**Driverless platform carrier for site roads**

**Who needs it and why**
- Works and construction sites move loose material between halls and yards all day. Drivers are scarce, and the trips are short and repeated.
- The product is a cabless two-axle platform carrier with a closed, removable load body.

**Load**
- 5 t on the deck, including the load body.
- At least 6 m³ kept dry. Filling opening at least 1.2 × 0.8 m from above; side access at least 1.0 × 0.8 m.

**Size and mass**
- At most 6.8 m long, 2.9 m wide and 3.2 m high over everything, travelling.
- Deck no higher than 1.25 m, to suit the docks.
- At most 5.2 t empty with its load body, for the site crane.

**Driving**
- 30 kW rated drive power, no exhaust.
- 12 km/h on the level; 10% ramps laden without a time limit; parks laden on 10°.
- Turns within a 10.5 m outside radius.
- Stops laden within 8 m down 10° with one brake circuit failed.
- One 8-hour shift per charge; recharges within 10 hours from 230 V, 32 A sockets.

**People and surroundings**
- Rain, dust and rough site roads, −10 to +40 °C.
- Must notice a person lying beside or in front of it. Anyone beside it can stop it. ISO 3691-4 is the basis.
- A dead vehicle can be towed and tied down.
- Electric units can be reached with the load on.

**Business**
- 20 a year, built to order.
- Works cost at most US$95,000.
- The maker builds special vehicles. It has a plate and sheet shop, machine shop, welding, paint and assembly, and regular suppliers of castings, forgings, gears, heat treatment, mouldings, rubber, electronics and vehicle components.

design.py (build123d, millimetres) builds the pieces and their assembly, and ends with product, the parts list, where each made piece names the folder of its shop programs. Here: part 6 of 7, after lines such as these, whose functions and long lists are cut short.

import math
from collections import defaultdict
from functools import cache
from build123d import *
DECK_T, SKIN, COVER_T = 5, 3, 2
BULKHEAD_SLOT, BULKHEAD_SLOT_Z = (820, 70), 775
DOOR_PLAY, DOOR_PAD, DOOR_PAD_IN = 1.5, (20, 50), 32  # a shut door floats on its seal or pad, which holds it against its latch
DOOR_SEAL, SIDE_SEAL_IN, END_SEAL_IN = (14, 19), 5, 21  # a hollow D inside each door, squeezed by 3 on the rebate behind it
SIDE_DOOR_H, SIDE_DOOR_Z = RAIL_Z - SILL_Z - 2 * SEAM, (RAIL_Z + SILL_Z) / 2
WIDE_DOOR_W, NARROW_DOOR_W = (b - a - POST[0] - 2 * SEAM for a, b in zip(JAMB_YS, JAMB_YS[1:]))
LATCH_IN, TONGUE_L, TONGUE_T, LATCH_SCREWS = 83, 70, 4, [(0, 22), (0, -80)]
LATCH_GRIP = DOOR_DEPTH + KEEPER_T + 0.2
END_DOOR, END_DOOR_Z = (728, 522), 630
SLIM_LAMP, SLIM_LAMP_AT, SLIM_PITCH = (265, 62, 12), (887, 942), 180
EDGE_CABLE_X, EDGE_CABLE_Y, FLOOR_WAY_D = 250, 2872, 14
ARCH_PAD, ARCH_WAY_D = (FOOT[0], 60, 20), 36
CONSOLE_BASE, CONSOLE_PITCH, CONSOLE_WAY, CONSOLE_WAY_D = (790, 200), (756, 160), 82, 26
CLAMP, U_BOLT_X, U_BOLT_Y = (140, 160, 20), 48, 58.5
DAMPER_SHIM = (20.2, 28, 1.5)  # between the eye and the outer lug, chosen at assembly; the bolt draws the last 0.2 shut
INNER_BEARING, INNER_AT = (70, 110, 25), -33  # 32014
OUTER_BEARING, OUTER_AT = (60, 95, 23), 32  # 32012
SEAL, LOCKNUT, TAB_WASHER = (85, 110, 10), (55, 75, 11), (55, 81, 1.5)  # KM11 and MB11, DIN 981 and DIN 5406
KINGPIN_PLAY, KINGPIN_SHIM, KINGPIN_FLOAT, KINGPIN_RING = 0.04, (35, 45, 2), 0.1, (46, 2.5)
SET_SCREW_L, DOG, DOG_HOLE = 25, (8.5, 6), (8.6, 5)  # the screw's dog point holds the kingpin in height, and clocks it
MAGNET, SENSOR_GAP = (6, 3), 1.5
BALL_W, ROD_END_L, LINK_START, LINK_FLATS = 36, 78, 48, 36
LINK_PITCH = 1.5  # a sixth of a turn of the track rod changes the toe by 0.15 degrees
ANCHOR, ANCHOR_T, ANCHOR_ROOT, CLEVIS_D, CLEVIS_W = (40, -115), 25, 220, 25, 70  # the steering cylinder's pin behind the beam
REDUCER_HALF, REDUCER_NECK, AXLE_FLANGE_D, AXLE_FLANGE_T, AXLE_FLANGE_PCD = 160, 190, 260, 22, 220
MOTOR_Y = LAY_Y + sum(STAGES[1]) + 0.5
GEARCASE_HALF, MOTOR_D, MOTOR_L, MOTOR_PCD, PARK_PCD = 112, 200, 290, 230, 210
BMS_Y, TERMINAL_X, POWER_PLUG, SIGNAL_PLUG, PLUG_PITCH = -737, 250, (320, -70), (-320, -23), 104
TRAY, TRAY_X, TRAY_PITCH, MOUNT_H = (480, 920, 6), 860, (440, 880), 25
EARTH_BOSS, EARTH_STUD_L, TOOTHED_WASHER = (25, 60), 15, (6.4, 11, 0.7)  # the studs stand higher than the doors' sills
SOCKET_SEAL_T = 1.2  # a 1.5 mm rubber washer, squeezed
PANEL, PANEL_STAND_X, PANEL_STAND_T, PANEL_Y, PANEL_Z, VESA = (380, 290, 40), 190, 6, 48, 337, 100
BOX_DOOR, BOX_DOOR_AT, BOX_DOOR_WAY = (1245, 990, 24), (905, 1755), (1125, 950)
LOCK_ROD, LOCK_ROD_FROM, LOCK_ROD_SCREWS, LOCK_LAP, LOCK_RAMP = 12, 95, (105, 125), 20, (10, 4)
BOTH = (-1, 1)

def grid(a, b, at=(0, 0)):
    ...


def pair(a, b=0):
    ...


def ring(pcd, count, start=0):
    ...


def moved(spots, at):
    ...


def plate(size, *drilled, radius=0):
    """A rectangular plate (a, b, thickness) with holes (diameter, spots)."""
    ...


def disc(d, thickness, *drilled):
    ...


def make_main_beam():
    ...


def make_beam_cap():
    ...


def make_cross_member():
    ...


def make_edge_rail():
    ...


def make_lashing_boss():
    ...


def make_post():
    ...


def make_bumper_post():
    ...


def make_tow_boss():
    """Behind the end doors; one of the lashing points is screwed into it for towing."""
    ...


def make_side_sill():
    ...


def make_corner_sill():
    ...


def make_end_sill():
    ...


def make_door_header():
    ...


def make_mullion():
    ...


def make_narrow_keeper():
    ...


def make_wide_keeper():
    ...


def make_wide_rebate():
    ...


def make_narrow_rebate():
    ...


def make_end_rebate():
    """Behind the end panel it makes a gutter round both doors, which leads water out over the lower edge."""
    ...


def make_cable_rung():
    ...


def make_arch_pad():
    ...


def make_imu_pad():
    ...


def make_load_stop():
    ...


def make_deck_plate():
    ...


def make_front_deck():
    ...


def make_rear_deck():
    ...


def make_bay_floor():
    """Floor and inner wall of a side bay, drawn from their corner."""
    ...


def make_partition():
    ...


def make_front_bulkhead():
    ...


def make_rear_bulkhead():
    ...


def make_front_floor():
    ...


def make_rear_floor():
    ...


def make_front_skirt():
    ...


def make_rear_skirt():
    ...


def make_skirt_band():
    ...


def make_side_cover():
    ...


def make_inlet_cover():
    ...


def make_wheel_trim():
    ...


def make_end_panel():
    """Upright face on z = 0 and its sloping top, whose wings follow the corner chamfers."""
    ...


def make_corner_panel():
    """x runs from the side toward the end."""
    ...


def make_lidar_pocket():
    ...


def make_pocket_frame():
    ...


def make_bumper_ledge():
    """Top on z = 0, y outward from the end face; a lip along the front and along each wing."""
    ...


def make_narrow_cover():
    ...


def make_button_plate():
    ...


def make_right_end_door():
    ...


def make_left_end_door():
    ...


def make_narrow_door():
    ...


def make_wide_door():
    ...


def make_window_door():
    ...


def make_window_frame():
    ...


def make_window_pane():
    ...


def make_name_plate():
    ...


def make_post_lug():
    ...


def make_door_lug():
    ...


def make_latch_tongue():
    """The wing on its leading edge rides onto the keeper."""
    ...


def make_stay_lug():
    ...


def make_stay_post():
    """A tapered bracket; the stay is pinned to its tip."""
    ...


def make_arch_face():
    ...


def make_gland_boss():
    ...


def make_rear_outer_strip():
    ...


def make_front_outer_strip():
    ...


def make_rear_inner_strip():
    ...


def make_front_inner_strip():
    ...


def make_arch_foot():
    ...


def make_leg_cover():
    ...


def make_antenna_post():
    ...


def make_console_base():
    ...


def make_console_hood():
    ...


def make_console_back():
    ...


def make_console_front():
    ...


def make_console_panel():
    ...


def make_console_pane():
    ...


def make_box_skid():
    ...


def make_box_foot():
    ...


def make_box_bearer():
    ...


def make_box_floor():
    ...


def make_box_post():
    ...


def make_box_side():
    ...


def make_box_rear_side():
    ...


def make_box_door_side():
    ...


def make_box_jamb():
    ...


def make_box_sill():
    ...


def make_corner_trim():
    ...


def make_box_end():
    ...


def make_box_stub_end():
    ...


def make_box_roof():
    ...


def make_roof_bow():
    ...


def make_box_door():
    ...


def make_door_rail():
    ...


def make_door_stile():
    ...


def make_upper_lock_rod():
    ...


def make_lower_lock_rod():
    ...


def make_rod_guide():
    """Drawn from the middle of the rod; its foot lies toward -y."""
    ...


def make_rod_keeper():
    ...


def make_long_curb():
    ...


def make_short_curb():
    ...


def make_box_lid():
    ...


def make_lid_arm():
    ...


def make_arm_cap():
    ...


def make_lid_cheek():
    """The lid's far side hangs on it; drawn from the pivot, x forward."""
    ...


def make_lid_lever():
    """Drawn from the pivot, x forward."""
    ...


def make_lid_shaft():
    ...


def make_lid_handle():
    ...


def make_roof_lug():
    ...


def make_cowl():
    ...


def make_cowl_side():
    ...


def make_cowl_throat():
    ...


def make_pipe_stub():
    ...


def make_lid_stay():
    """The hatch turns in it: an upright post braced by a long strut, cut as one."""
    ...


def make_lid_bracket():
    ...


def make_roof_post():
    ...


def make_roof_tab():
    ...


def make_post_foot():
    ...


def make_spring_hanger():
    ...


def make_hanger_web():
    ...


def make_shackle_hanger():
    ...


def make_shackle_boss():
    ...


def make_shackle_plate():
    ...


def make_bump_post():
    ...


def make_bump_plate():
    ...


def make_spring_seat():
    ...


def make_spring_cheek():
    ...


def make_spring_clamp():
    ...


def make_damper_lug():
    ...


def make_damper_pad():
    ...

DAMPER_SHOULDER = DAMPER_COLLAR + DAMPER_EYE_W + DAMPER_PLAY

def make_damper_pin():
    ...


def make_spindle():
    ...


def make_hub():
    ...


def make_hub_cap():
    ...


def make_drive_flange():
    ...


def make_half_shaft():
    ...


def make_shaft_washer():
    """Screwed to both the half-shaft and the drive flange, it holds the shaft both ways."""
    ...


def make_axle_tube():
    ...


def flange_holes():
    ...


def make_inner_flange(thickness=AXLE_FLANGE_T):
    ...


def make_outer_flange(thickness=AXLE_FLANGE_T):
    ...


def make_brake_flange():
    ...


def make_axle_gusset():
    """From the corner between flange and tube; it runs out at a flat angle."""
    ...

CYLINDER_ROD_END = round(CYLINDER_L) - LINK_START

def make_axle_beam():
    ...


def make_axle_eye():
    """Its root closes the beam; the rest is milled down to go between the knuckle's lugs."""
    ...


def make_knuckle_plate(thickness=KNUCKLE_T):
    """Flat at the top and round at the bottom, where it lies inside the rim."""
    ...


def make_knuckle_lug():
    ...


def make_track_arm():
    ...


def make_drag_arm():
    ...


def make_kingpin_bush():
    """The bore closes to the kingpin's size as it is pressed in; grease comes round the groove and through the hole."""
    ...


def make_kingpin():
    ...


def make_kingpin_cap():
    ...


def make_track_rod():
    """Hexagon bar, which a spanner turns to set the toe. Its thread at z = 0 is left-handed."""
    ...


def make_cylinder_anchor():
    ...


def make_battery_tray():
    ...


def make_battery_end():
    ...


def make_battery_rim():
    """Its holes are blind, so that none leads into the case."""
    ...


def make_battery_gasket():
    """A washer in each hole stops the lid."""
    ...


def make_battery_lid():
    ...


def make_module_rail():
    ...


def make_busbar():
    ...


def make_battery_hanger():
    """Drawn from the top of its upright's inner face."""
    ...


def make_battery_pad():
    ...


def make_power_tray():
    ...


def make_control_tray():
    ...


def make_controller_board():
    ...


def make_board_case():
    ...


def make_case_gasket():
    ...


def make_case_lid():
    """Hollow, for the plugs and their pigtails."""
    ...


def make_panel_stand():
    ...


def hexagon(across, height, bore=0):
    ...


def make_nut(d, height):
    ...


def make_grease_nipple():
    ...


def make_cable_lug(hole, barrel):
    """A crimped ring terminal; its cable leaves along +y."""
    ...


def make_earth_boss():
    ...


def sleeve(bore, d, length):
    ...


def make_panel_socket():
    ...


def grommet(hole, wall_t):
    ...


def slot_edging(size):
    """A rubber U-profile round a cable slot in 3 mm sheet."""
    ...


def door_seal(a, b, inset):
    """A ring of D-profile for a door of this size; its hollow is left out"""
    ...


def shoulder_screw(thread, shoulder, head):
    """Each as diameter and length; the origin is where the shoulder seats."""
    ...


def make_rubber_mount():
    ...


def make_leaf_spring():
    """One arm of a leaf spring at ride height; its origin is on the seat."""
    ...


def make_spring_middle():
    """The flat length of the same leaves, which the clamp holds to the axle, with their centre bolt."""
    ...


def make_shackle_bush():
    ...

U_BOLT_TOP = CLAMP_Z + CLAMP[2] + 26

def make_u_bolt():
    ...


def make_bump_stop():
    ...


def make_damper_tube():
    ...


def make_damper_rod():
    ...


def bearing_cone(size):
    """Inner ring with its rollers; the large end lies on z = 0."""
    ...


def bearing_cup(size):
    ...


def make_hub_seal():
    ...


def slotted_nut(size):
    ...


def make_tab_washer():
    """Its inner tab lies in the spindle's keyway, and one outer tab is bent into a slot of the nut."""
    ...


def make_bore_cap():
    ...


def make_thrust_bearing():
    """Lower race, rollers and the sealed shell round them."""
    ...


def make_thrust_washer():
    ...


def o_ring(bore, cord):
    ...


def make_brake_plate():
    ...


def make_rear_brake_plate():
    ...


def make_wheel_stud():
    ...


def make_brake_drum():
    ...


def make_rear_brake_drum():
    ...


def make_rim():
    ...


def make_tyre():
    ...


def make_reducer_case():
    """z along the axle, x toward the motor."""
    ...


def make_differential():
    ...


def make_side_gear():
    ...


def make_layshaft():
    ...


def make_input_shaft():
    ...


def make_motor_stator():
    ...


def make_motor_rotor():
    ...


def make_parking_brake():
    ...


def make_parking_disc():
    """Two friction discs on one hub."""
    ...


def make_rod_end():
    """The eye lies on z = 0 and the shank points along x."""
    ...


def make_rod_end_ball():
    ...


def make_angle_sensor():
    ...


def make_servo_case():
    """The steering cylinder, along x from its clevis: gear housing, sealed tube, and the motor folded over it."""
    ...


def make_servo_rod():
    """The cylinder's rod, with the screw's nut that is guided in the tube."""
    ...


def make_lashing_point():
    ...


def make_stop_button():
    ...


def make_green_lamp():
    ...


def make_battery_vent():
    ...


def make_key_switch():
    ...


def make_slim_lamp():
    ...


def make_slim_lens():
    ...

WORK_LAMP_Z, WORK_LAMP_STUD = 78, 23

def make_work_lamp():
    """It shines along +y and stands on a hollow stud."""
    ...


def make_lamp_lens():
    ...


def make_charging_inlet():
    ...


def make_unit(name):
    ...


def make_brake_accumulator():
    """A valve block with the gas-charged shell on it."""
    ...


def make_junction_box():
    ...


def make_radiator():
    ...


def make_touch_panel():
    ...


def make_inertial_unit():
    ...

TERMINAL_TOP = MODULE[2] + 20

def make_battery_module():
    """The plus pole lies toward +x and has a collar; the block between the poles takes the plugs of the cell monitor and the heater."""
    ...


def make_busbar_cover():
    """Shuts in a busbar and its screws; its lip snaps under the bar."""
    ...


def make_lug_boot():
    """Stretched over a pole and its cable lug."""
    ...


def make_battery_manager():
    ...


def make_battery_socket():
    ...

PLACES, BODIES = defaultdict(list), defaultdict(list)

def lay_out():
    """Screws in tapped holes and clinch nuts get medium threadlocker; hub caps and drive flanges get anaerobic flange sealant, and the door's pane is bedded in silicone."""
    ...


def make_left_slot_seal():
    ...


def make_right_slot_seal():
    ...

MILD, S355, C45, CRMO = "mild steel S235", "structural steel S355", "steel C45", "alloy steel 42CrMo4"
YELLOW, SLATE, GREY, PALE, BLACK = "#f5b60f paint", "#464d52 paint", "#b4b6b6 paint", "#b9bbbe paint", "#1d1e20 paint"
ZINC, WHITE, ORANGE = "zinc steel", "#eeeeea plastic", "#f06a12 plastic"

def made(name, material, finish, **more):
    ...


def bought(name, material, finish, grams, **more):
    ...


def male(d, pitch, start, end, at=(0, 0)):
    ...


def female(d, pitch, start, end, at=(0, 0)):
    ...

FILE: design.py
REDUCER_THREADS = [*[female(16, 2, s * REDUCER_HALF, s * (REDUCER_HALF - 25), at) for s in BOTH for at in flange_holes()],
                   *[female(12, 1.75, GEARCASE_HALF, GEARCASE_HALF - 26, at) for at in moved(ring(MOTOR_PCD, 4, 45), (MOTOR_Y, 0))],
                   *[female(8, 1.25, -GEARCASE_HALF, 18 - GEARCASE_HALF, at) for at in moved(ring(PARK_PCD, 3), (MOTOR_Y, 0))]]
LEAF_SPRING = "leaf spring 70 x 1100, 6 leaves of 14, 620 N/mm, rubber bushed eyes, 30 kN"
REDUCER_UNIT = "axle centre: two-stage helical reducer 30:1 with differential, oil filled and sealed, 6,500 N m running, 35 kN m across its flanges, outputs JIS D 2001 40 x 30 x 1.25"
STEERING_UNIT = "sealed electric cylinder, ball screw actuator with 2 kW servo motor, brake and absolute encoder, 16 kN rated, 22 kN peak, stroke 250, IP67"
STAY_UNIT = "telescopic stay 210 to 336 with friction brake and hold-open catch"
ROD_GEAR_UNIT = "rack and pinion rod gear for an 8 mm square spindle, two racks, stroke 26"
GAS_SPRING_UNIT = "gas spring 10/22 with friction brake, 750 extended, stroke 300, 270 N, friction 60 N"
ACCUMULATOR_UNIT = "brake accumulator 0.75 l on its valve block: check valve, 24 V 8 W valve that applies the brakes without current, pressure switch, hand valve, IP65"
PARKING_UNIT = "spring-applied twin-disc brake 24 V 80 W, 200 N m dynamic, 120 kJ a stop, with release arm and release monitor switch, IP65"
ROD_END_THREAD = {"male": True, "d": 20, "pitch": LINK_PITCH, "from": [32, 0, 0], "to": [ROD_END_L, 0, 0]}

PIECES = {
    "Main beam": made("Main beam", S355, YELLOW),
    "Cross member": made("Cross member", S355, YELLOW),
    "Edge rail": made("Edge rail", S355, YELLOW),
    "Lashing boss": made("Lashing boss", S355, YELLOW),
    "Bumper post": made("Bumper post", S355, YELLOW),

    "Tow boss": made("Tow boss", S355, YELLOW),
    "Arch pad": made("Arch pad", S355, YELLOW),
    "Spring hanger": made("Spring hanger", S355, YELLOW),
    "Hanger web": made("Hanger web", S355, YELLOW),
    "Shackle hanger": made("Shackle hanger", S355, YELLOW),
    "Shackle boss": made("Shackle boss", S355, YELLOW),
    "Bump post": made("Bump post", S355, YELLOW),
    "Bump plate": made("Bump plate", S355, YELLOW),
    "Battery pad": made("Battery pad", S355, YELLOW),
    "Damper pad": made("Damper pad", S355, YELLOW),
    "Beam cap": made("Beam cap", MILD, YELLOW),
    "IMU pad": made("IMU pad", MILD, YELLOW),
    "Cable rung": made("Cable rung", MILD, YELLOW),
    "Post": made("Post", MILD, YELLOW),
    "Side sill": made("Side sill", MILD, YELLOW),
    "Corner sill": made("Corner sill", MILD, YELLOW),
    "End sill": made("End sill", MILD, YELLOW),
    "Door header": made("Door header", MILD, YELLOW),
    "Mullion": made("Mullion", MILD, YELLOW),
    "Wide keeper": made("Wide keeper", MILD, YELLOW),
    "Narrow keeper": made("Narrow keeper", MILD, YELLOW),
    "Post lug": made("Post lug", MILD, YELLOW),
    "Bay floor": made("Bay floor", MILD, YELLOW),
    "Front bulkhead": made("Front bulkhead", MILD, YELLOW),
    "Rear bulkhead": made("Rear bulkhead", MILD, YELLOW),
    "Front floor": made("Front floor", MILD, YELLOW),
    "Rear floor": made("Rear floor", MILD, YELLOW),
    "End panel": made("End panel", MILD, YELLOW),
    "Front skirt": made("Front skirt", MILD, YELLOW),
    "Rear skirt": made("Rear skirt", MILD, YELLOW),
    "Skirt band": made("Skirt band", MILD, YELLOW),
    "Side cover": made("Side cover", MILD, YELLOW),
    "Inlet cover": made("Inlet cover", MILD, YELLOW),
    "Corner panel": made("Corner panel", MILD, YELLOW),
    "Bumper ledge": made("Bumper ledge", MILD, YELLOW),
    "Deck plate": made("Deck plate", MILD, YELLOW),
    "Front deck": made("Front deck", MILD, YELLOW),
    "Rear deck": made("Rear deck", MILD, YELLOW),
    "Load stop": made("Load stop", MILD, YELLOW),
    "Lidar pocket": made("Lidar pocket", MILD, BLACK),
    "Partition": made("Partition", MILD, BLACK),
    "Narrow cover": made("Narrow cover", MILD, YELLOW),
    "Button plate": made("Button plate", MILD, YELLOW),
    "Right end door": made("Right end door", MILD, YELLOW),
    "Left end door": made("Left end door", MILD, YELLOW),
    "Narrow door": made("Narrow door", MILD, YELLOW),
    "Wide door": made("Wide door", MILD, YELLOW),
    "Window door": made("Window door", MILD, YELLOW),
    "Window frame": made("Window frame", MILD, YELLOW),
    "Door lug": made("Door lug", MILD, YELLOW),
    "Stay lug": made("Stay lug", MILD, YELLOW),
    "Stay post": made("Stay post", MILD, YELLOW),
    "Console base": made("Console base", MILD, YELLOW),
    "Console hood": made("Console hood", MILD, YELLOW),
    "Console back": made("Console back", MILD, YELLOW),
    "Console front": made("Console front", MILD, YELLOW),
    "Console panel": made("Console panel", MILD, "#a79c8c paint"),
    "Wheel trim": made("Wheel trim", "PP", "#26272b plastic"),
    "Pocket frame": made("Pocket frame", "stainless steel 304", "stainless steel"),
    "Window pane": made("Window pane", "acrylic", "clear"),
    "Console pane": made("Console pane", "acrylic", "clear"),
    "Name plate": made("Name plate", "aluminium 5052-H32", "#3a3634 anodised aluminium"),
    "Latch tongue": made("Latch tongue", MILD, ZINC),
    "Arch face": made("Arch face", MILD, SLATE),
    "Rear outer strip": made("Rear outer strip", MILD, SLATE),
    "Front outer strip": made("Front outer strip", MILD, SLATE),
    "Rear inner strip": made("Rear inner strip", MILD, SLATE),
    "Front inner strip": made("Front inner strip", MILD, SLATE),
    "Arch foot": made("Arch foot", MILD, SLATE),
    "Gland boss": made("Gland boss", MILD, SLATE),
    "Leg cover": made("Leg cover", MILD, SLATE),
    "Antenna post": made("Antenna post", "aluminium 6061-T6", "aluminium"),
    "Damper pin": made("Damper pin", S355, BLACK, threads=[male(16, 2, DAMPER_SHOULDER + 3, DAMPER_SHOULDER + 26)]),
    "Shackle plate": made("Shackle plate", S355, BLACK),
    "Spring seat": made("Spring seat", S355, BLACK),
    "Spring cheek": made("Spring cheek", S355, BLACK),
    "Spring clamp": made("Spring clamp", S355, BLACK),
    "Damper lug": made("Damper lug", S355, BLACK),
    "Axle tube": made("Axle tube", S355, BLACK),
    "Inner flange": made("Inner flange", S355, BLACK),
    "Outer flange": made("Outer flange", S355, BLACK),
    "Axle gusset": made("Axle gusset", S355, BLACK),
    "Axle beam": made("Axle beam", S355, BLACK),
    "Axle eye": made("Axle eye", S355, BLACK),
    "Knuckle plate": made("Knuckle plate", S355, BLACK),
    "Knuckle lug": made("Knuckle lug", S355, BLACK),
    "Track arm": made("Track arm", S355, BLACK),
    "Drag arm": made("Drag arm", S355, BLACK),
    "Cylinder anchor": made("Cylinder anchor", S355, BLACK),
    "Spindle": made("Spindle", CRMO, "steel"),
    "Half shaft": made("Half shaft", CRMO, "blackened steel"),
    "Hub": made("Hub", C45, BLACK),
    "Hub cap": made("Hub cap", "aluminium 6061-T6", PALE),
    "Drive flange": made("Drive flange", CRMO, PALE),
    "Shaft washer": made("Shaft washer", MILD, PALE),
    "Kingpin": made("Kingpin", "case-hardening steel 16MnCr5", "steel"),
    "Kingpin bush": made("Kingpin bush", "phosphor bronze", "bronze"),
    "Kingpin cap": made("Kingpin cap", MILD, ZINC),
    "Track rod": made("Track rod", C45, BLACK),
    "Battery tray": made("Battery tray", MILD, BLACK),
    "Battery end": made("Battery end", MILD, BLACK),
    "Battery rim": made("Battery rim", MILD, BLACK),
    "Battery lid": made("Battery lid", MILD, BLACK),
    "Module rail": made("Module rail", MILD, BLACK),
    "Battery hanger": made("Battery hanger", S355, BLACK),
    "Battery gasket": made("Battery gasket", "rubber EPDM", "black rubber"),
    "Busbar": made("Busbar", "copper", "copper"),
    "Power tray": made("Power tray", MILD, ZINC),
    "Control tray": made("Control tray", MILD, ZINC),
    "Panel stand": made("Panel stand", MILD, ZINC),
    "Board case": made("Board case", "aluminium 6061-T6", "aluminium"),
    "Case lid": made("Case lid", "aluminium 6061-T6", "aluminium"),
    "Case gasket": made("Case gasket", "rubber EPDM", "black rubber"),
    "Controller board": made("Controller board", "FR4", "green"),
    "Box floor": made("Box floor", MILD, GREY),
    "Box post": made("Box post", MILD, GREY),
    "Box side": made("Box side", MILD, GREY),
    "Box door side": made("Box door side", MILD, GREY),
    "Box jamb": made("Box jamb", MILD, GREY),
    "Box end": made("Box end", MILD, GREY),
    "Box stub end": made("Box stub end", MILD, GREY),
    "Box roof": made("Box roof", MILD, GREY),
    "Roof bow": made("Roof bow", MILD, GREY),
    "Box door": made("Box door", MILD, GREY),
    "Box lid": made("Box lid", "aluminium 5052-H32", GREY),
    "Lid arm": made("Lid arm", "aluminium 6061-T6", GREY),
    "Arm cap": made("Arm cap", "aluminium 5052-H32", GREY),
    "Lid cheek": made("Lid cheek", "aluminium 6061-T6", GREY),
    "Lid shaft": made("Lid shaft", "aluminium 6061-T6", GREY),
    "Lid handle": made("Lid handle", "aluminium 6061-T6", GREY),
    "Long curb": made("Long curb", MILD, GREY),
    "Short curb": made("Short curb", MILD, GREY),
    "Roof lug": made("Roof lug", MILD, GREY),
    "Post foot": made("Post foot", MILD, GREY),
    "Corner trim": made("Corner trim", MILD, GREY),
    "Box sill": made("Box sill", MILD, GREY),
    "Cowl": made("Cowl", MILD, GREY),
    "Cowl side": made("Cowl side", MILD, GREY),
    "Cowl throat": made("Cowl throat", MILD, GREY),
    "Lid bracket": made("Lid bracket", MILD, GREY),
    "Roof post": made("Roof post", MILD, GREY),
    "Box skid": made("Box skid", MILD, BLACK),
    "Box foot": made("Box foot", MILD, BLACK),
    "Box bearer": made("Box bearer", MILD, BLACK),
    "Pipe stub": made("Pipe stub", MILD, BLACK),
    "Lid stay": made("Lid stay", MILD, BLACK),
    "Brake flange": made("Brake flange", S355, BLACK),
    "Wide rebate": made("Wide rebate", MILD, YELLOW),
    "Narrow rebate": made("Narrow rebate", MILD, YELLOW),
    "End rebate": made("End rebate", MILD, YELLOW),
    "Left slot seal": made("Left slot seal", "rubber EPDM", "black rubber"),
    "Right slot seal": made("Right slot seal", "rubber EPDM", "black rubber"),
    "Lid lever": made("Lid lever", "aluminium 6061-T6", GREY),
    "Door rail": made("Door rail", MILD, GREY),
    "Door stile": made("Door stile", MILD, GREY),
    "Rod guide": made("Rod guide", MILD, GREY),
    "Rod keeper": made("Rod keeper", MILD, GREY),
    "Upper lock rod": made("Upper lock rod", S355, ZINC),
    "Lower lock rod": made("Lower lock rod", S355, ZINC),
    "Box rear side": made("Box rear side", MILD, GREY),
    "Roof tab": made("Roof tab", MILD, GREY),
    "Box post lug": made("Post lug", MILD, GREY),
    "Box door lug": made("Door lug", MILD, GREY),
    "Leaf spring": bought(LEAF_SPRING, "spring steel", BLACK, 13000),
    "Spring middle": bought(LEAF_SPRING, "spring steel", BLACK, 8300),
    "Shackle bush": bought("rubber-metal bush 24 x 44 x 72", "steel", "black rubber", 380),
    "U-bolt": bought("square U-bolt M16 x 101 x 295, 10.9", "steel", ZINC, 1100, threads=[male(16, 2, U_BOLT_TOP - 50, U_BOLT_TOP, at) for at in pair(0, 2 * U_BOLT_Y)]),
    "Bump stop": bought("conical rubber buffer 75 x 80, M12 stud", "rubber NR", "black rubber", 380, threads=[male(12, 1.75, 0, -14)]),
    "Damper tube": bought("telescopic damper 470, eye to eye, with bushed eyes and rebound stop", "steel", BLACK, 2600),
    "Damper rod": bought("telescopic damper 470, eye to eye, with bushed eyes and rebound stop", "steel", "chrome", 900),
    "Damper shim": bought("shim ring DIN 988 20 x 28 x 1.5, chosen from 0.5 to 2.5 (two rings over 2) for 0.1 to 0.2 of play", "steel", ZINC, 3.5),
    "Inner bearing cup": bought("tapered roller bearing 32014", "steel", "steel", 300),
    "Inner bearing cone": bought("tapered roller bearing 32014", "steel", "steel", 540),
    "Outer bearing cup": bought("tapered roller bearing 32012", "steel", "steel", 220),
    "Outer bearing cone": bought("tapered roller bearing 32012", "steel", "steel", 380),
    "Hub seal": bought("double-lip shaft seal 85 x 110 x 10", "rubber NBR", "black rubber", 60),
    "Spindle nut": bought("slotted nut KM11, M55 x 2", "steel", "steel", 160, threads=[female(55, 2, 0, LOCKNUT[2])]),
    "Tab washer": bought("tab washer MB11", "steel", "steel", 22),
    "Bore cap": bought("rubber-coated sealing cap 44 x 7", "rubber NBR", "black rubber", 14),
    "Brake plate": bought("hydraulic shoe brake 212 x 65, 1,400 N m, on its back plate, with wheel speed sensor", "steel", BLACK, 4200),
    "Brake drum": bought("brake drum 212 x 100, 6 x 170", "cast iron", BLACK, 8600),
    "Rear brake plate": bought("hydraulic shoe brake 320 x 100, 3,700 N m, on its back plate, with wheel speed sensor", "steel", BLACK, 11000),
    "Rear brake drum": bought("deep-offset brake drum 320 x 100 for 10 inch rims, 6 x 170", "cast iron", BLACK, 27000),
    "Wheel stud": bought("knurled wheel stud M18 x 1.5 x 64", "steel", ZINC, 150, threads=[male(18, 1.5, 30, 64)]),
    "Wheel nut": bought("wheel nut M18 x 1.5", "steel", "#55565a paint", 55, threads=[female(18, 1.5, 0, 18)]),
    "Tyre": bought("solid tyre 620 x 220 on its 6.50F-10 steel rim, 3,400 kg", "rubber NR", "black rubber", 52000),
    "Rim": bought("solid tyre 620 x 220 on its 6.50F-10 steel rim, 3,400 kg", "steel", PALE, 13000),
    "Reducer case": bought(REDUCER_UNIT, "ductile iron", BLACK, 52000, threads=REDUCER_THREADS),
    "Differential": bought(REDUCER_UNIT, "steel", "steel", 14000),
    "Side gear": bought(REDUCER_UNIT, "steel", "steel", 2800),
    "Layshaft": bought(REDUCER_UNIT, "steel", "steel", 7500),
    "Input shaft": bought(REDUCER_UNIT, "steel", "steel", 1400),
    "Motor stator": bought("permanent-magnet traction motor 307 V, 30 kW, 130 N m rated, 220 N m peak, water cooled, with resolver", "aluminium", "aluminium", 34000),
    "Motor rotor": bought("permanent-magnet traction motor 307 V, 30 kW, 130 N m rated, 220 N m peak, water cooled, with resolver", "steel", "steel", 16000),
    "Parking brake": bought(PARKING_UNIT, "steel", BLACK, 16000),
    "Parking brake disc": bought(PARKING_UNIT, "steel", "steel", 2800),
    "Thrust bearing": bought("sealed tapered roller thrust bearing T138 for kingpins", "steel", "steel", 200),
    "Thrust washer": bought("sealed tapered roller thrust bearing T138 for kingpins", "steel", "steel", 100),
    "Kingpin shim": bought("shim ring DIN 988 35 x 45 x 2, chosen for 0.1 of end float", "steel", "steel", 10),
    "Kingpin seal": {"bought": "ORING 46x2.5"},
    "Angle sensor": bought("absolute magnetic angle sensor 24 V, CANopen, IP67", "aluminium", "black plastic", 150),
    "Sensor magnet": {"bought": "MAGNET 6x3"},
    "Rod end": bought("rod end M20 x 1.5, right-hand, with spacer ball", "steel", ZINC, 380, threads=[ROD_END_THREAD]),
    "Rod end ball": bought("rod end M20 x 1.5, right-hand, with spacer ball", "steel", "steel", 90),
    "Rod end LH": bought("rod end M20 x 1.5, left-hand, with spacer ball", "steel", ZINC, 380, threads=[{**ROD_END_THREAD, "left": True}]),
    "Rod end LH ball": bought("rod end M20 x 1.5, left-hand, with spacer ball", "steel", "steel", 90),
    "Servo case": bought(STEERING_UNIT, "aluminium", BLACK, 23000),
    "Servo rod": bought(STEERING_UNIT, "steel", "chrome", 6000, threads=[{"male": False, "d": 20, "pitch": LINK_PITCH, "from": [CYLINDER_ROD_END, 0, 0], "to": [CYLINDER_ROD_END - 40, 0, 0]}]),
    "Clevis pin": bought("shoulder screw ISO 7379 25 x 70, M20, 12.9, zinc flake", "steel", ZINC, 450, threads=[male(20, 2.5, 0, -27)]),
    "Battery module": bought("LiFePO4 battery module 38.4 V 196 Ah with fuse, cell monitor, balancer, thermistors, and a 100 W heater with a 15 C thermostat and thermal fuse", "aluminium", "#2f6fae plastic", 52000, threads=[female(8, 1.25, TERMINAL_TOP, TERMINAL_TOP - 16, at) for at in pair(2 * TERMINAL_X)]),
    "Battery manager": bought("battery management and protection unit 307 V 200 A with fuse, contactor and heater relay", "aluminium", BLACK, 4500),
    "Battery socket": bought("keyed battery panel socket 1000 V 200 A with flange gasket, IP67", "ABS", ORANGE, 260, threads=[female(5, 0.8, 0, 9, at) for at in pair(0, PLUG_PITCH)]),
    "Battery vent": bought("pressure relief vent M22 x 1.5 with membrane and seal, IP67", "stainless steel 304", "stainless steel", 60, threads=[male(22, 1.5, 0, -12)]),
    "Battery lug": bought("tube cable lug 35 mm2, M8", "copper", "tin", 22),
    "Busbar cover": bought("snap-on busbar cover 30 x 214, 1000 V", "rubber EPDM", "#f06a12 rubber", 35),
    "Lug boot": bought("terminal boot for a 26 mm pole, 1000 V", "rubber EPDM", "#f06a12 rubber", 8),
    "Earth lug": bought("tube cable lug 16 mm2, M6", "copper", "tin", 11),
    "Earth boss": bought("weld-on earth boss 25 x 60 with a tinned face and an M6 stud", MILD, "tin", 235, threads=[male(6, 1, EARTH_BOSS[1], EARTH_BOSS[1] + EARTH_STUD_L)]),
    "Toothed washer": bought("toothed lock washer DIN 6797 A 6.4", "stainless steel 304", "stainless steel", 0.3),
    "Grease nipple": bought("grease nipple DIN 71412 A, M8 x 1", "steel", ZINC, 5, threads=[male(8, 1, 0, -5.5)]),
    "Wide door seal": bought("self-adhesive hollow D door seal 14 x 19, 3.2 m", "rubber EPDM", "black rubber", 235),
    "Narrow door seal": bought("self-adhesive hollow D door seal 14 x 19, 2.4 m", "rubber EPDM", "black rubber", 175),
    "End door seal": bought("self-adhesive hollow D door seal 14 x 19, 2.3 m", "rubber EPDM", "black rubber", 170),
    "Box door pad": bought("self-adhesive EPDM foam block 20 x 50 x 30", "foam", "black rubber", 4),
    "Inverter": bought("traction inverter 307 V 55 kW, water cooled, with safe torque off, IP65", "aluminium", "aluminium", 9500),
    "Distribution box": bought("distribution box 307 V 200 A with service disconnect, fuses, two drive contactors, converter contactor, precharge and insulation monitor, IP65", "aluminium", BLACK, 11000),
    "Converter": bought("DC converter 307 V to 24 V 3 kW with fused outlets and a fused, isolated 6.6 kW charger, water cooled, CAN, IP65", "aluminium", "aluminium", 11000),
    "Steering drive": bought("servo drive 307 V 2 kW with safe torque off, CANopen, IP65", "aluminium", "aluminium", 2800),
    "Computer": bought("fanless industrial computer 24 V 90 W, IP65", "aluminium", BLACK, 4800),
    "Safety controller": bought("two-channel safety controller 24 V 10 W, IP65", "aluminium", "#e0b400 plastic", 1200),
    "Navigation unit": bought("dual-antenna RTK receiver 24 V 15 W, IP65", "aluminium", "aluminium", 1400),
    "Brake unit": bought("electro-hydraulic dual-circuit brake unit 24 V 600 W with 1.4 l reservoir and two charging outlets, IP65", "aluminium", "aluminium", 9000),
    "Brake accumulator": bought(ACCUMULATOR_UNIT, "steel", BLACK, 7500),
    "Buffer battery": bought("sealed lead buffer battery 24 V 40 Ah with main relay and fused outlets, IP65", "aluminium", "black plastic", 25000),
    "Coolant pump": bought("coolant pump 24 V 60 W, IP65", "aluminium", "black plastic", 1300),
    "Brake release": bought("hand lever with pull cable for the parking brake's release, over centre, with two-channel positive-break safety switch 24 V, IP67", "steel", BLACK, 1750),
    "Junction box": bought("field I/O box with Ethernet switch and radio modem 24 V, keyed M12 sockets, IP67", "aluminium", "aluminium", 3200),
    "Radiator": bought("radiator 340 x 340 with header tank, filler cap and guarded fan 24 V 80 W", "aluminium", BLACK, 5500),
    "Touch panel": bought("touch panel 15 inch 24 V 20 W, IP65", "aluminium", "#aab4bd paint", 3600, threads=[female(4, 0.7, 0, 9, at) for at in grid(VESA, VESA)]),
    "Inertial unit": bought("inertial measuring unit 24 V 2 W", "aluminium", ORANGE, 250),
    "Charging inlet": bought("charging inlet 32 A with pilot and proximity contacts and cap, IP65", "ABS", "black plastic", 600),
    "Rubber mount": bought("rubber bobbin mount 40 x 25, M8", "rubber NR", "black rubber", 80, threads=[male(8, 1.25, 0, -15), female(8, 1.25, MOUNT_H, MOUNT_H - 12)]),
    "Socket seal": bought("sealing washer 16 x 21 x 1.5", "rubber NBR", "black rubber", 0.3),
    "Panel socket": bought("keyed M12 panel socket, 8 A a pole, with pigtail, M16 x 1.5, IP67", "brass", "chrome", 24, threads=[male(16, 1.5, 0, -8)]),
    "Socket nut": bought("flat counter nut M16 x 1.5", "brass", "chrome", 3, threads=[female(16, 1.5, 0, 2.8)]),
    "Floor grommet": bought("rubber grommet 14 x 3", "rubber EPDM", "black rubber", 1),
    "Deck grommet": bought("rubber grommet 26 x 8", "rubber EPDM", "black rubber", 4),
    "Arch grommet": bought("rubber cable sleeve 36 x 25", "rubber EPDM", "black rubber", 10),
    "Bulkhead edging": bought("rubber edge protector, 1.7 m", "rubber EPDM", "black rubber", 60),
    "Lashing point": bought("swivel lashing point M24, 1.5 t across its axis, with its link", "steel", "#5e1c18 paint", 2900, threads=[male(24, 3, 0, -36)]),
    "Stop button": bought("emergency stop button 22 mm, two channels, 24 V, IP65", "ABS", "#a51c14 plastic", 90, threads=[male(22, 1.5, 0, -20)]),
    "Green lamp": bought("domed indicator lamp 22 mm, green LED 24 V 1 W", "PC", "#1fd060 plastic", 50, threads=[male(22, 1.5, 0, -20)]),
    "Key switch": bought("key switch 22 mm, two poles, 24 V 3 A, IP65", "steel", "chrome", 110, threads=[male(22, 1.5, 0, -20)]),
    "Panel nut": bought("panel nut M22 x 1.5", "brass", ZINC, 12, threads=[female(22, 1.5, 0, 6)]),
    "Slim lamp": bought("slim LED marker and turn lamp 24 V 6 W, IP67", "ABS", "black plastic", 180, threads=[female(5, 0.8, 0, 8, at) for at in pair(SLIM_PITCH)]),
    "Slim lamp lens": bought("slim LED marker and turn lamp 24 V 6 W, IP67", "PC", "#a9a5ac plastic", 40),
    "Work lamp": bought("LED work lamp 24 V 20 W on a hollow M12 stud, IP67", "aluminium", BLACK, 480, threads=[male(12, 1.75, 0, -WORK_LAMP_STUD)]),
    "Work lamp lens": bought("LED work lamp 24 V 20 W on a hollow M12 stud, IP67", "PC", WHITE, 20),
    "Lidar": bought("3D safety lidar 24 V 15 W, field 180 degrees across and 70 high, on its bracket, IP67", "aluminium", "#1b1c1f paint", 1500),
    "Belly lidar": bought("hemispherical 3D safety lidar 24 V 12 W, field 360 degrees round and 90 high, IP69K", "aluminium", "#1b1c1f paint", 900),
    "Edge carrier": bought("contact edge carrier rail 26 x 11", "aluminium", "aluminium", 620),
    "Contact edge": bought("safety contact edge 32 x 30, 24 V, 8k2", "rubber EPDM", "#8d8f94 rubber", 1500),
    "Flush latch": bought("quarter-turn flush latch with detent", "zinc", "chrome", 260, threads=[female(4, 0.7, 0, 7, at) for at in LATCH_SCREWS]),
    "Flush latch lever": bought("quarter-turn flush latch with detent", "zinc", "chrome", 120, threads=[female(5, 0.8, 0.2 - LATCH_GRIP - TONGUE_T, 12.2 - LATCH_GRIP - TONGUE_T)]),
    "Swing latch": bought("quarter-turn swing latch with detent", "zinc", "#2a2422 paint", 260, threads=[female(4, 0.7, 0, 7, at) for at in LATCH_SCREWS]),
    "Swing latch lever": bought("quarter-turn swing latch with detent", "zinc", "#2a2422 paint", 120, threads=[female(5, 0.8, 0.2 - LATCH_GRIP - TONGUE_T, 12.2 - LATCH_GRIP - TONGUE_T)]),
    "Rod gear case": bought(ROD_GEAR_UNIT, "zinc", ZINC, 420),
    "Rod gear pinion": bought(ROD_GEAR_UNIT, "steel", "steel", 45),
    "Rod gear rack": bought(ROD_GEAR_UNIT, "steel", ZINC, 165, threads=[{"male": False, "d": 6, "pitch": 1, "from": [x, 0, 0], "to": [x, -LOCK_ROD, 0]} for x in LOCK_ROD_SCREWS]),
    "Hinge post leaf": bought("butt hinge 52 x 60", "stainless steel 304", "chrome", 60),
    "Hinge door leaf": bought("butt hinge 52 x 60", "stainless steel 304", "chrome", 60),
    "Hinge pin": bought("shoulder screw ISO 7379 8 x 16, M6", "stainless steel 304", "stainless steel", 12, threads=[male(6, 1, 0, -11)]),
    "Stay tube": bought(STAY_UNIT, "steel", ZINC, 120),
    "Stay rod": bought(STAY_UNIT, "steel", ZINC, 95),
    "Gas spring tube": bought(GAS_SPRING_UNIT, "steel", BLACK, 340),
    "Gas spring rod": bought(GAS_SPRING_UNIT, "steel", "blackened steel", 240),
    "Tongue washer": bought("serrated locking washer 5.3 x 15 x 1.2, hardened", "steel", ZINC, 1.5),
    "Lid pivot": bought("shoulder screw 16 x 7, M12 x 22", "stainless steel 304", "stainless steel", 60, threads=[male(12, 1.75, 0, -22)]),
    "Lock pin": bought("ball lock pin 10 x 60 with knob", "stainless steel 304", "black plastic", 70),
    "Satellite antenna": bought("GNSS survey antenna, 5/8-11 socket", "ASA", WHITE, 520, threads=[female(15.875, 2.309, 0, 20)]),
    "Rod antenna": bought("glass fibre rod antenna 370 on a flange", "PVC", "#b9bcbd plastic", 380),
    "Whip antenna": bought("folding whip antenna on an M12 stud", "steel", BLACK, 120, threads=[male(12, 1.5, 0, -12)]),
    "Beacon base": bought("flashing LED beacon 24 V 8 W, red", "ABS", "black plastic", 220),
    "Beacon lens": bought("flashing LED beacon 24 V 8 W, red", "PC", "#c42a22 plastic", 160),
    "Dome camera": bought("dome network camera, PoE 6 W, IP67", "aluminium", WHITE, 520),
    "Pan-tilt camera": bought("pan-tilt network camera, PoE 18 W, IP66", "aluminium", WHITE, 1700),
    "Pan-tilt head": bought("pan-tilt network camera, PoE 18 W, IP66", "PC", "#202224 plastic", 500),
    "Radio": bought("remote control receiver with stop channel and whip, 24 V 3 W, IP66", "ABS", "black plastic", 500),
    "Horn": bought("warning horn speaker 24 V 15 W, IP66", "ABS", "#d5d5cc plastic", 600),
    "Card reader": bought("card reader with reset button 24 V 2 W, IP65", "ABS", "black plastic", 200),
    "Display": bought("status display 5 inch 24 V 4 W, IP65", "ABS", WHITE, 380),
    "Display screen": bought("status display 5 inch 24 V 4 W, IP65", "glass", "#14239a plastic", 40),
    "Cable gland": {"bought": "GLAND M12"},
    "Button screw M4x8": {"bought": "ISO7380 M4x8"},
    "Button screw M4x12": {"bought": "ISO7380 M4x12"},
    "Button screw M5x10": {"bought": "ISO7380 M5x10"},
    "Button screw M5x12": {"bought": "ISO7380 M5x12"},
    "Button screw M5x16": {"bought": "ISO7380 M5x16"},
    "Button screw M6x12": {"bought": "ISO7380 M6x12"},
    "Black screw M6x20": {"bought": "ISO7380 M6x20", "finish": "blackened steel"},
    "Cap screw M3x6": {"bought": "ISO4762 M3x6"},
    "Cap screw M6x12": {"bought": "ISO4762 M6x12"},
    "Cap screw M6x16": {"bought": "ISO4762 M6x16"},
    "Cap screw M6x75": {"bought": "ISO4762 M6x75"},
    "Cap screw M8x16": {"bought": "ISO4762 M8x16"},
    "Cap screw M8x25": {"bought": "ISO4762 M8x25"},
    "Cap screw M10x20": {"bought": "ISO4762 M10x20"},
    "Cap screw M10x30": bought("socket cap screw ISO 4762 M10 x 30, 10.9", "steel", ZINC, 29, threads=[male(10, 1.5, 0, -30)]),
    "Cap screw M12x20": {"bought": "ISO4762 M12x20"},
    "Cap screw M12x35": {"bought": "ISO4762 M12x35"},
    "Cap screw M16x35": {"bought": "ISO4762 M16x35"},
    "Cap screw M16x40": {"bought": "ISO4762 M16x40"},
    "Cap screw M16x45": {"bought": "ISO4762 M16x45"},
    "Hex bolt M12x25": {"bought": "ISO4017 M12x25"},
    "Hex bolt M16x35": {"bought": "ISO4017 M16x35"},
    "Hex bolt M20x100": bought("hexagon bolt with shank, ISO 4014 M20 x 100, 10.9", "steel", ZINC, 305, threads=[male(20, 2.5, -54, -100)]),
    "Hex bolt M20x110": bought("hexagon bolt with shank, ISO 4014 M20 x 110, 10.9", "steel", ZINC, 330, threads=[male(20, 2.5, -64, -110)]),
    "Hex bolt M24x130": bought("hexagon bolt with shank, ISO 4014 M24 x 130, 10.9", "steel", ZINC, 570, threads=[male(24, 3, -70, -130)]),
    "Clinch nut M4": {"bought": "CLINCH M4"},
    "Clinch nut M5": {"bought": "CLINCH M5"},
    "Clinch nut M6": {"bought": "CLINCH M6"},
    "Dowel 8x24": bought("hardened dowel pin ISO 8734 A, 8 m6 x 24", "bearing steel 100Cr6", "steel", 9.3),
    "Washer M6": {"bought": "ISO7089 M6"},
    "Set screw M12x25": bought("dog point set screw ISO 4028 M12 x 25, 45H", "steel", "blackened steel", 17, threads=[male(12, 1.75, 0, DOG[1] - SET_SCREW_L)]),
    "Thin nut M20": {"bought": "ISO4035 M20x1.5"},
    "Thin nut M20 LH": bought("thin nut ISO 8675 M20 x 1.5, left-hand", "steel", ZINC, 36, threads=[{**female(20, LINK_PITCH, 0, 10), "left": True}]),
    "Locknut M5": {"bought": "ISO7040 M5"},
    "Locknut M6": {"bought": "ISO7040 M6"},
    "Locknut M8": {"bought": "ISO7040 M8"},
    "Locknut M12": {"bought": "ISO7040 M12"},
    "Locknut M16": bought("full-height lock nut ISO 7040 M16, class 10", "steel", ZINC, 40, threads=[female(16, 2, 0, 19.1)]),
    "Locknut M20": bought("full-height lock nut ISO 7040 M20, class 10", "steel", ZINC, 75, threads=[female(20, 2.5, 0, 22.8)]),
    "Locknut M24": bought("full-height lock nut ISO 7040 M24, class 10", "steel", ZINC, 130, threads=[female(24, 3, 0, 27.1)]),
    "Washer M16": bought("large washer ISO 7093-1 M16, 17 x 50 x 3", "steel", ZINC, 41),
}


def copies(piece, name):
    return [place * piece for place in PLACES[name]]


if __name__ == "__main__":
    skids = lay_out()
    assembly = Compound(children=[
        *copies(make_main_beam(), "Main beam"),  # Main beam
        *copies(make_cross_member(), "Cross member"),  # Cross member
        *copies(make_edge_rail(), "Edge rail"),  # Edge rail
        *copies(make_lashing_boss(), "Lashing boss"),  # Lashing boss
        *copies(make_bumper_post(), "Bumper post"),  # Bumper post
        *copies(make_tow_boss(), "Tow boss"),  # Tow boss
        *copies(make_arch_pad(), "Arch pad"),  # Arch pad
        *copies(make_spring_hanger(), "Spring hanger"),  # Spring hanger
        *copies(make_hanger_web(), "Hanger web"),  # Hanger web
        *copies(make_shackle_hanger(), "Shackle hanger"),  # Shackle hanger
        *copies(make_shackle_boss(), "Shackle boss"),  # Shackle boss
        *copies(make_bump_post(), "Bump post"),  # Bump post
        *copies(make_bump_plate(), "Bump plate"),  # Bump plate
        *copies(make_battery_pad(), "Battery pad"),  # Battery pad
        *copies(make_damper_pad(), "Damper pad"),  # Damper pad
        *copies(make_beam_cap(), "Beam cap"),  # Beam cap
        *copies(make_imu_pad(), "IMU pad"),  # IMU pad
        *copies(make_cable_rung(), "Cable rung"),  # Cable rung
        *copies(make_post(), "Post"),  # Post
        *copies(make_side_sill(), "Side sill"),  # Side sill
        *copies(make_corner_sill(), "Corner sill"),  # Corner sill
        *copies(make_end_sill(), "End sill"),  # End sill
        *copies(make_door_header(), "Door header"),  # Door header
        *copies(make_mullion(), "Mullion"),  # Mullion
        *copies(make_wide_keeper(), "Wide keeper"),  # Wide keeper
        *copies(make_narrow_keeper(), "Narrow keeper"),  # Narrow keeper
        *copies(make_post_lug(), "Post lug"),  # Post lug
        *copies(make_bay_floor(), "Bay floor"),  # Bay floor
        *copies(make_front_bulkhead(), "Front bulkhead"),  # Front bulkhead
        *copies(make_rear_bulkhead(), "Rear bulkhead"),  # Rear bulkhead
        *copies(make_front_floor(), "Front floor"),  # Front floor
        *copies(make_rear_floor(), "Rear floor"),  # Rear floor
        *copies(make_end_panel(), "End panel"),  # End panel
        *copies(make_front_skirt(), "Front skirt"),  # Front skirt
        *copies(make_rear_skirt(), "Rear skirt"),  # Rear skirt
        *copies(make_skirt_band(), "Skirt band"),  # Skirt band
        *copies(make_side_cover(), "Side cover"),  # Side cover
        *copies(make_inlet_cover(), "Inlet cover"),  # Inlet cover
        *copies(make_corner_panel(), "Corner panel"),  # Corner panel
        *copies(make_bumper_ledge(), "Bumper ledge"),  # Bumper ledge
        *copies(make_deck_plate(), "Deck plate"),  # Deck plate
        *copies(make_front_deck(), "Front deck"),  # Front deck
        *copies(make_rear_deck(), "Rear deck"),  # Rear deck
        *copies(make_load_stop(), "Load stop"),  # Load stop
        *copies(make_lidar_pocket(), "Lidar pocket"),  # Lidar pocket
        *copies(make_partition(), "Partition"),  # Partition
        *copies(make_narrow_cover(), "Narrow cover"),  # Narrow cover
        *copies(make_button_plate(), "Button plate"),  # Button plate
        *copies(make_right_end_door(), "Right end door"),  # Right end door
        *copies(make_left_end_door(), "Left end door"),  # Left end door
        *copies(make_narrow_door(), "Narrow door"),  # Narrow door
        *copies(make_wide_door(), "Wide door"),  # Wide door
        *copies(make_window_door(), "Window door"),  # Window door
        *copies(make_window_frame(), "Window frame"),  # Window frame
        *copies(make_door_lug(), "Door lug"),  # Door lug
        *copies(make_stay_lug(), "Stay lug"),  # Stay lug
        *copies(make_stay_post(), "Stay post"),  # Stay post
        *copies(make_console_base(), "Console base"),  # Console base
        *copies(make_console_hood(), "Console hood"),  # Console hood
        *copies(make_console_back(), "Console back"),  # Console back
        *copies(make_console_front(), "Console front"),  # Console front
        *copies(make_console_panel(), "Console panel"),  # Console panel
        *copies(make_wheel_trim(), "Wheel trim"),  # Wheel trim
        *copies(make_pocket_frame(), "Pocket frame"),  # Pocket frame
        *copies(make_window_pane(), "Window pane"),  # Window pane
        *copies(make_console_pane(), "Console pane"),  # Console pane
        *copies(make_name_plate(), "Name plate"),  # Name plate
        *copies(make_latch_tongue(), "Latch tongue"),  # Latch tongue
        *copies(make_arch_face(), "Arch face"),  # Arch face
        *copies(make_rear_outer_strip(), "Rear outer strip"),  # Rear outer strip
        *copies(make_front_outer_strip(), "Front outer strip"),  # Front outer strip
        *copies(make_rear_inner_strip(), "Rear inner strip"),  # Rear inner strip
        *copies(make_front_inner_strip(), "Front inner strip"),  # Front inner strip
        *copies(make_arch_foot(), "Arch foot"),  # Arch foot
        *copies(make_gland_boss(), "Gland boss"),  # Gland boss
        *copies(make_leg_cover(), "Leg cover"),  # Leg cover
        *copies(make_antenna_post(), "Antenna post"),  # Antenna post
        *copies(make_damper_pin(), "Damper pin"),  # Damper pin
        *copies(make_shackle_plate(), "Shackle plate"),  # Shackle plate
        *copies(make_spring_seat(), "Spring seat"),  # Spring seat
        *copies(make_spring_cheek(), "Spring cheek"),  # Spring cheek
        *copies(make_spring_clamp(), "Spring clamp"),  # Spring clamp
        *copies(make_damper_lug(), "Damper lug"),  # Damper lug
        *copies(make_axle_tube(), "Axle tube"),  # Axle tube
        *copies(make_inner_flange(), "Inner flange"),  # Inner flange
        *copies(make_outer_flange(), "Outer flange"),  # Outer flange
        *copies(make_axle_gusset(), "Axle gusset"),  # Axle gusset
        *copies(make_axle_beam(), "Axle beam"),  # Axle beam
        *copies(make_axle_eye(), "Axle eye"),  # Axle eye
        *copies(make_knuckle_plate(), "Knuckle plate"),  # Knuckle plate
        *copies(make_knuckle_lug(), "Knuckle lug"),  # Knuckle lug
        *copies(make_track_arm(), "Track arm"),  # Track arm
        *copies(make_drag_arm(), "Drag arm"),  # Drag arm
        *copies(make_cylinder_anchor(), "Cylinder anchor"),  # Cylinder anchor
        *copies(make_spindle(), "Spindle"),  # Spindle
        *copies(make_half_shaft(), "Half shaft"),  # Half shaft
        *copies(make_hub(), "Hub"),  # Hub
        *copies(make_hub_cap(), "Hub cap"),  # Hub cap
        *copies(make_drive_flange(), "Drive flange"),  # Drive flange
        *copies(make_shaft_washer(), "Shaft washer"),  # Shaft washer
        *copies(make_kingpin(), "Kingpin"),  # Kingpin
        *copies(make_kingpin_bush(), "Kingpin bush"),  # Kingpin bush
        *copies(make_kingpin_cap(), "Kingpin cap"),  # Kingpin cap
        *copies(make_track_rod(), "Track rod"),  # Track rod
        *copies(make_battery_tray(), "Battery tray"),  # Battery tray
        *copies(make_battery_end(), "Battery end"),  # Battery end
        *copies(make_battery_rim(), "Battery rim"),  # Battery rim
        *copies(make_battery_lid(), "Battery lid"),  # Battery lid
        *copies(make_module_rail(), "Module rail"),  # Module rail
        *copies(make_battery_hanger(), "Battery hanger"),  # Battery hanger
        *copies(make_battery_gasket(), "Battery gasket"),  # Battery gasket
        *copies(make_busbar(), "Busbar"),  # Busbar
        *copies(make_power_tray(), "Power tray"),  # Power tray
        *copies(make_control_tray(), "Control tray"),  # Control tray
        *copies(make_panel_stand(), "Panel stand"),  # Panel stand
        *copies(make_board_case(), "Board case"),  # Board case
        *copies(make_case_lid(), "Case lid"),  # Case lid
        *copies(make_case_gasket(), "Case gasket"),  # Case gasket
        *copies(make_controller_board(), "Controller board"),  # Controller board
        *copies(make_box_floor(), "Box floor"),  # Box floor
        *copies(make_box_post(), "Box post"),  # Box post
        *copies(make_box_side(), "Box side"),  # Box side
        *copies(make_box_door_side(), "Box door side"),  # Box door side
        *copies(make_box_jamb(), "Box jamb"),  # Box jamb
        *copies(make_box_end(), "Box end"),  # Box end
        *copies(make_box_stub_end(), "Box stub end"),  # Box stub end
        *copies(make_box_roof(), "Box roof"),  # Box roof
        *copies(make_roof_bow(), "Roof bow"),  # Roof bow
        *copies(make_box_door(), "Box door"),  # Box door
        *copies(make_box_lid(), "Box lid"),  # Box lid
        *copies(make_lid_arm(), "Lid arm"),  # Lid arm
        *copies(make_arm_cap(), "Arm cap"),  # Arm cap
        *copies(make_lid_cheek(), "Lid cheek"),  # Lid cheek
        *copies(make_lid_shaft(), "Lid shaft"),  # Lid shaft
        *copies(make_lid_handle(), "Lid handle"),  # Lid handle
        *copies(make_long_curb(), "Long curb"),  # Long curb
        *copies(make_short_curb(), "Short curb"),  # Short curb
        *copies(make_roof_lug(), "Roof lug"),  # Roof lug
        *copies(make_post_foot(), "Post foot"),  # Post foot

        *copies(make_corner_trim(), "Corner trim"),  # Corner trim
        *copies(make_box_sill(), "Box sill"),  # Box sill
        *copies(make_cowl(), "Cowl"),  # Cowl
        *copies(make_cowl_side(), "Cowl side"),  # Cowl side
        *copies(make_cowl_throat(), "Cowl throat"),  # Cowl throat
        *copies(make_lid_bracket(), "Lid bracket"),  # Lid bracket
        *copies(make_roof_post(), "Roof post"),  # Roof post
        *copies(make_box_skid(), "Box skid"),  # Box skid
        *copies(make_box_foot(), "Box foot"),  # Box foot
        *copies(make_box_bearer(), "Box bearer"),  # Box bearer
        *copies(make_pipe_stub(), "Pipe stub"),  # Pipe stub
        *copies(make_lid_stay(), "Lid stay"),  # Lid stay
        *copies(make_brake_flange(), "Brake flange"),  # Brake flange
        *copies(make_wide_rebate(), "Wide rebate"),  # Wide rebate
        *copies(make_narrow_rebate(), "Narrow rebate"),  # Narrow rebate
        *copies(make_end_rebate(), "End rebate"),  # End rebate
        *copies(make_left_slot_seal(), "Left slot seal"),  # Left slot seal
        *copies(make_right_slot_seal(), "Right slot seal"),  # Right slot seal
        *copies(make_lid_lever(), "Lid lever"),  # Lid lever
        *copies(make_door_rail(), "Door rail"),  # Door rail
        *copies(make_door_stile(), "Door stile"),  # Door stile
        *copies(make_rod_guide(), "Rod guide"),  # Rod guide
        *copies(make_rod_keeper(), "Rod keeper"),  # Rod keeper
        *copies(make_upper_lock_rod(), "Upper lock rod"),  # Upper lock rod
        *copies(make_lower_lock_rod(), "Lower lock rod"),  # Lower lock rod
        *copies(make_box_rear_side(), "Box rear side"),  # Box rear side
        *copies(make_roof_tab(), "Roof tab"),  # Roof tab
        *copies(make_post_lug(), "Box post lug"),  # Box post lug
        *copies(make_door_lug(), "Box door lug"),  # Box door lug
        *copies(make_leaf_spring(), "Leaf spring"),  # Leaf spring
        *copies(make_spring_middle(), "Spring middle"),  # Spring middle
        *copies(make_shackle_bush(), "Shackle bush"),  # Shackle bush
        *copies(make_u_bolt(), "U-bolt"),  # U-bolt
        *copies(make_bump_stop(), "Bump stop"),  # Bump stop
        *copies(make_damper_tube(), "Damper tube"),  # Damper tube
        *copies(make_damper_rod(), "Damper rod"),  # Damper rod
        *copies(sleeve(*DAMPER_SHIM), "Damper shim"),  # Damper shim
        *copies(bearing_cup(INNER_BEARING), "Inner bearing cup"),  # Inner bearing cup
        *copies(bearing_cone(INNER_BEARING), "Inner bearing cone"),  # Inner bearing cone
        *copies(bearing_cup(OUTER_BEARING), "Outer bearing cup"),  # Outer bearing cup
        *copies(bearing_cone(OUTER_BEARING), "Outer bearing cone"),  # Outer bearing cone
        *copies(make_hub_seal(), "Hub seal"),  # Hub seal
        *copies(slotted_nut(LOCKNUT), "Spindle nut"),  # Spindle nut
        *copies(make_tab_washer(), "Tab washer"),  # Tab washer
        *copies(make_bore_cap(), "Bore cap"),  # Bore cap
        *copies(make_brake_plate(), "Brake plate"),  # Brake plate
        *copies(make_brake_drum(), "Brake drum"),  # Brake drum
        *copies(make_rear_brake_plate(), "Rear brake plate"),  # Rear brake plate
        *copies(make_rear_brake_drum(), "Rear brake drum"),  # Rear brake drum
        *copies(make_wheel_stud(), "Wheel stud"),  # Wheel stud
        *copies(make_nut(18, 18), "Wheel nut"),  # Wheel nut
        *copies(make_tyre(), "Tyre"),  # Tyre
        *copies(make_rim(), "Rim"),  # Rim
        *copies(make_reducer_case(), "Reducer case"),  # Reducer case
        *copies(make_differential(), "Differential"),  # Differential
        *copies(make_side_gear(), "Side gear"),  # Side gear
        *copies(make_layshaft(), "Layshaft"),  # Layshaft
        *copies(make_input_shaft(), "Input shaft"),  # Input shaft
        *copies(make_motor_stator(), "Motor stator"),  # Motor stator
        *copies(make_motor_rotor(), "Motor rotor"),  # Motor rotor
        *copies(make_parking_brake(), "Parking brake"),  # Parking brake
        *copies(make_parking_disc(), "Parking brake disc"),  # Parking brake disc
        *copies(make_thrust_bearing(), "Thrust bearing"),  # Thrust bearing
        *copies(make_thrust_washer(), "Thrust washer"),  # Thrust washer
        *copies(sleeve(*KINGPIN_SHIM), "Kingpin shim"),  # Kingpin shim
        *copies(o_ring(*KINGPIN_RING), "Kingpin seal"),  # Kingpin seal
        *copies(make_angle_sensor(), "Angle sensor"),  # Angle sensor
        *copies(disc(*MAGNET), "Sensor magnet"),  # Sensor magnet
        *copies(make_rod_end(), "Rod end"),  # Rod end
        *copies(make_rod_end_ball(), "Rod end ball"),  # Rod end ball
        *copies(make_rod_end(), "Rod end LH"),  # Rod end LH
        *copies(make_rod_end_ball(), "Rod end LH ball"),  # Rod end LH ball
        *copies(make_servo_case(), "Servo case"),  # Servo case
        *copies(make_servo_rod(), "Servo rod"),  # Servo rod
        *copies(shoulder_screw((20, 27), (CLEVIS_D - 0.04, CLEVIS_W), (36, 16)), "Clevis pin"),  # Clevis pin
        *copies(make_battery_module(), "Battery module"),  # Battery module
        *copies(make_battery_manager(), "Battery manager"),  # Battery manager
        *copies(make_battery_socket(), "Battery socket"),  # Battery socket
        *copies(make_battery_vent(), "Battery vent"),  # Battery vent
        *copies(make_cable_lug(8, 12), "Battery lug"),  # Battery lug
        *copies(make_busbar_cover(), "Busbar cover"),  # Busbar cover
        *copies(make_lug_boot(), "Lug boot"),  # Lug boot
        *copies(make_cable_lug(6, 8), "Earth lug"),  # Earth lug
        *copies(make_earth_boss(), "Earth boss"),  # Earth boss
        *copies(sleeve(*TOOTHED_WASHER), "Toothed washer"),  # Toothed washer
        *copies(make_grease_nipple(), "Grease nipple"),  # Grease nipple
        *copies(door_seal(WIDE_DOOR_W, SIDE_DOOR_H, SIDE_SEAL_IN), "Wide door seal"),  # Wide door seal
        *copies(door_seal(NARROW_DOOR_W, SIDE_DOOR_H, SIDE_SEAL_IN), "Narrow door seal"),  # Narrow door seal
        *copies(door_seal(*END_DOOR, END_SEAL_IN), "End door seal"),  # End door seal
        *copies(plate((*DOOR_PAD, BOX_DOOR[2] - COVER_T)), "Box door pad"),  # Box door pad
        *copies(make_unit("Inverter"), "Inverter"),  # Inverter
        *copies(make_unit("Distribution box"), "Distribution box"),  # Distribution box
        *copies(make_unit("Converter"), "Converter"),  # Converter
        *copies(make_unit("Steering drive"), "Steering drive"),  # Steering drive
        *copies(make_unit("Computer"), "Computer"),  # Computer
        *copies(make_unit("Safety controller"), "Safety controller"),  # Safety controller
        *copies(make_unit("Navigation unit"), "Navigation unit"),  # Navigation unit
        *copies(make_unit("Brake unit"), "Brake unit"),  # Brake unit
        *copies(make_brake_accumulator(), "Brake accumulator"),  # Brake accumulator
        *copies(make_unit("Buffer battery"), "Buffer battery"),  # Buffer battery
        *copies(make_unit("Coolant pump"), "Coolant pump"),  # Coolant pump
        *copies(make_unit("Brake release"), "Brake release"),  # Brake release
        *copies(make_junction_box(), "Junction box"),  # Junction box
        *copies(make_radiator(), "Radiator"),  # Radiator
        *copies(make_touch_panel(), "Touch panel"),  # Touch panel
        *copies(make_inertial_unit(), "Inertial unit"),  # Inertial unit
        *copies(make_charging_inlet(), "Charging inlet"),  # Charging inlet
        *copies(make_rubber_mount(), "Rubber mount"),  # Rubber mount
        *copies(sleeve(16, 21, SOCKET_SEAL_T), "Socket seal"),  # Socket seal
        *copies(make_panel_socket(), "Panel socket"),  # Panel socket
        *copies(hexagon(19, 2.8, 16), "Socket nut"),  # Socket nut
        *copies(grommet(FLOOR_WAY_D, SKIN), "Floor grommet"),  # Floor grommet
        *copies(grommet(CONSOLE_WAY_D, SKIN + DECK_T), "Deck grommet"),  # Deck grommet
        *copies(grommet(ARCH_WAY_D, DECK_T + ARCH_PAD[2]), "Arch grommet"),  # Arch grommet
        *copies(slot_edging(BULKHEAD_SLOT), "Bulkhead edging"),  # Bulkhead edging
        *copies(make_lashing_point(), "Lashing point"),  # Lashing point
        *copies(make_stop_button(), "Stop button"),  # Stop button
        *copies(make_green_lamp(), "Green lamp"),  # Green lamp
        *copies(make_key_switch(), "Key switch"),  # Key switch
        *copies(hexagon(28, 6, 22), "Panel nut"),  # Panel nut
        *copies(make_slim_lamp(), "Slim lamp"),  # Slim lamp
        *copies(make_slim_lens(), "Slim lamp lens"),  # Slim lamp lens
        *copies(make_work_lamp(), "Work lamp"),  # Work lamp
        *copies(make_lamp_lens(), "Work lamp lens"),  # Work lamp lens
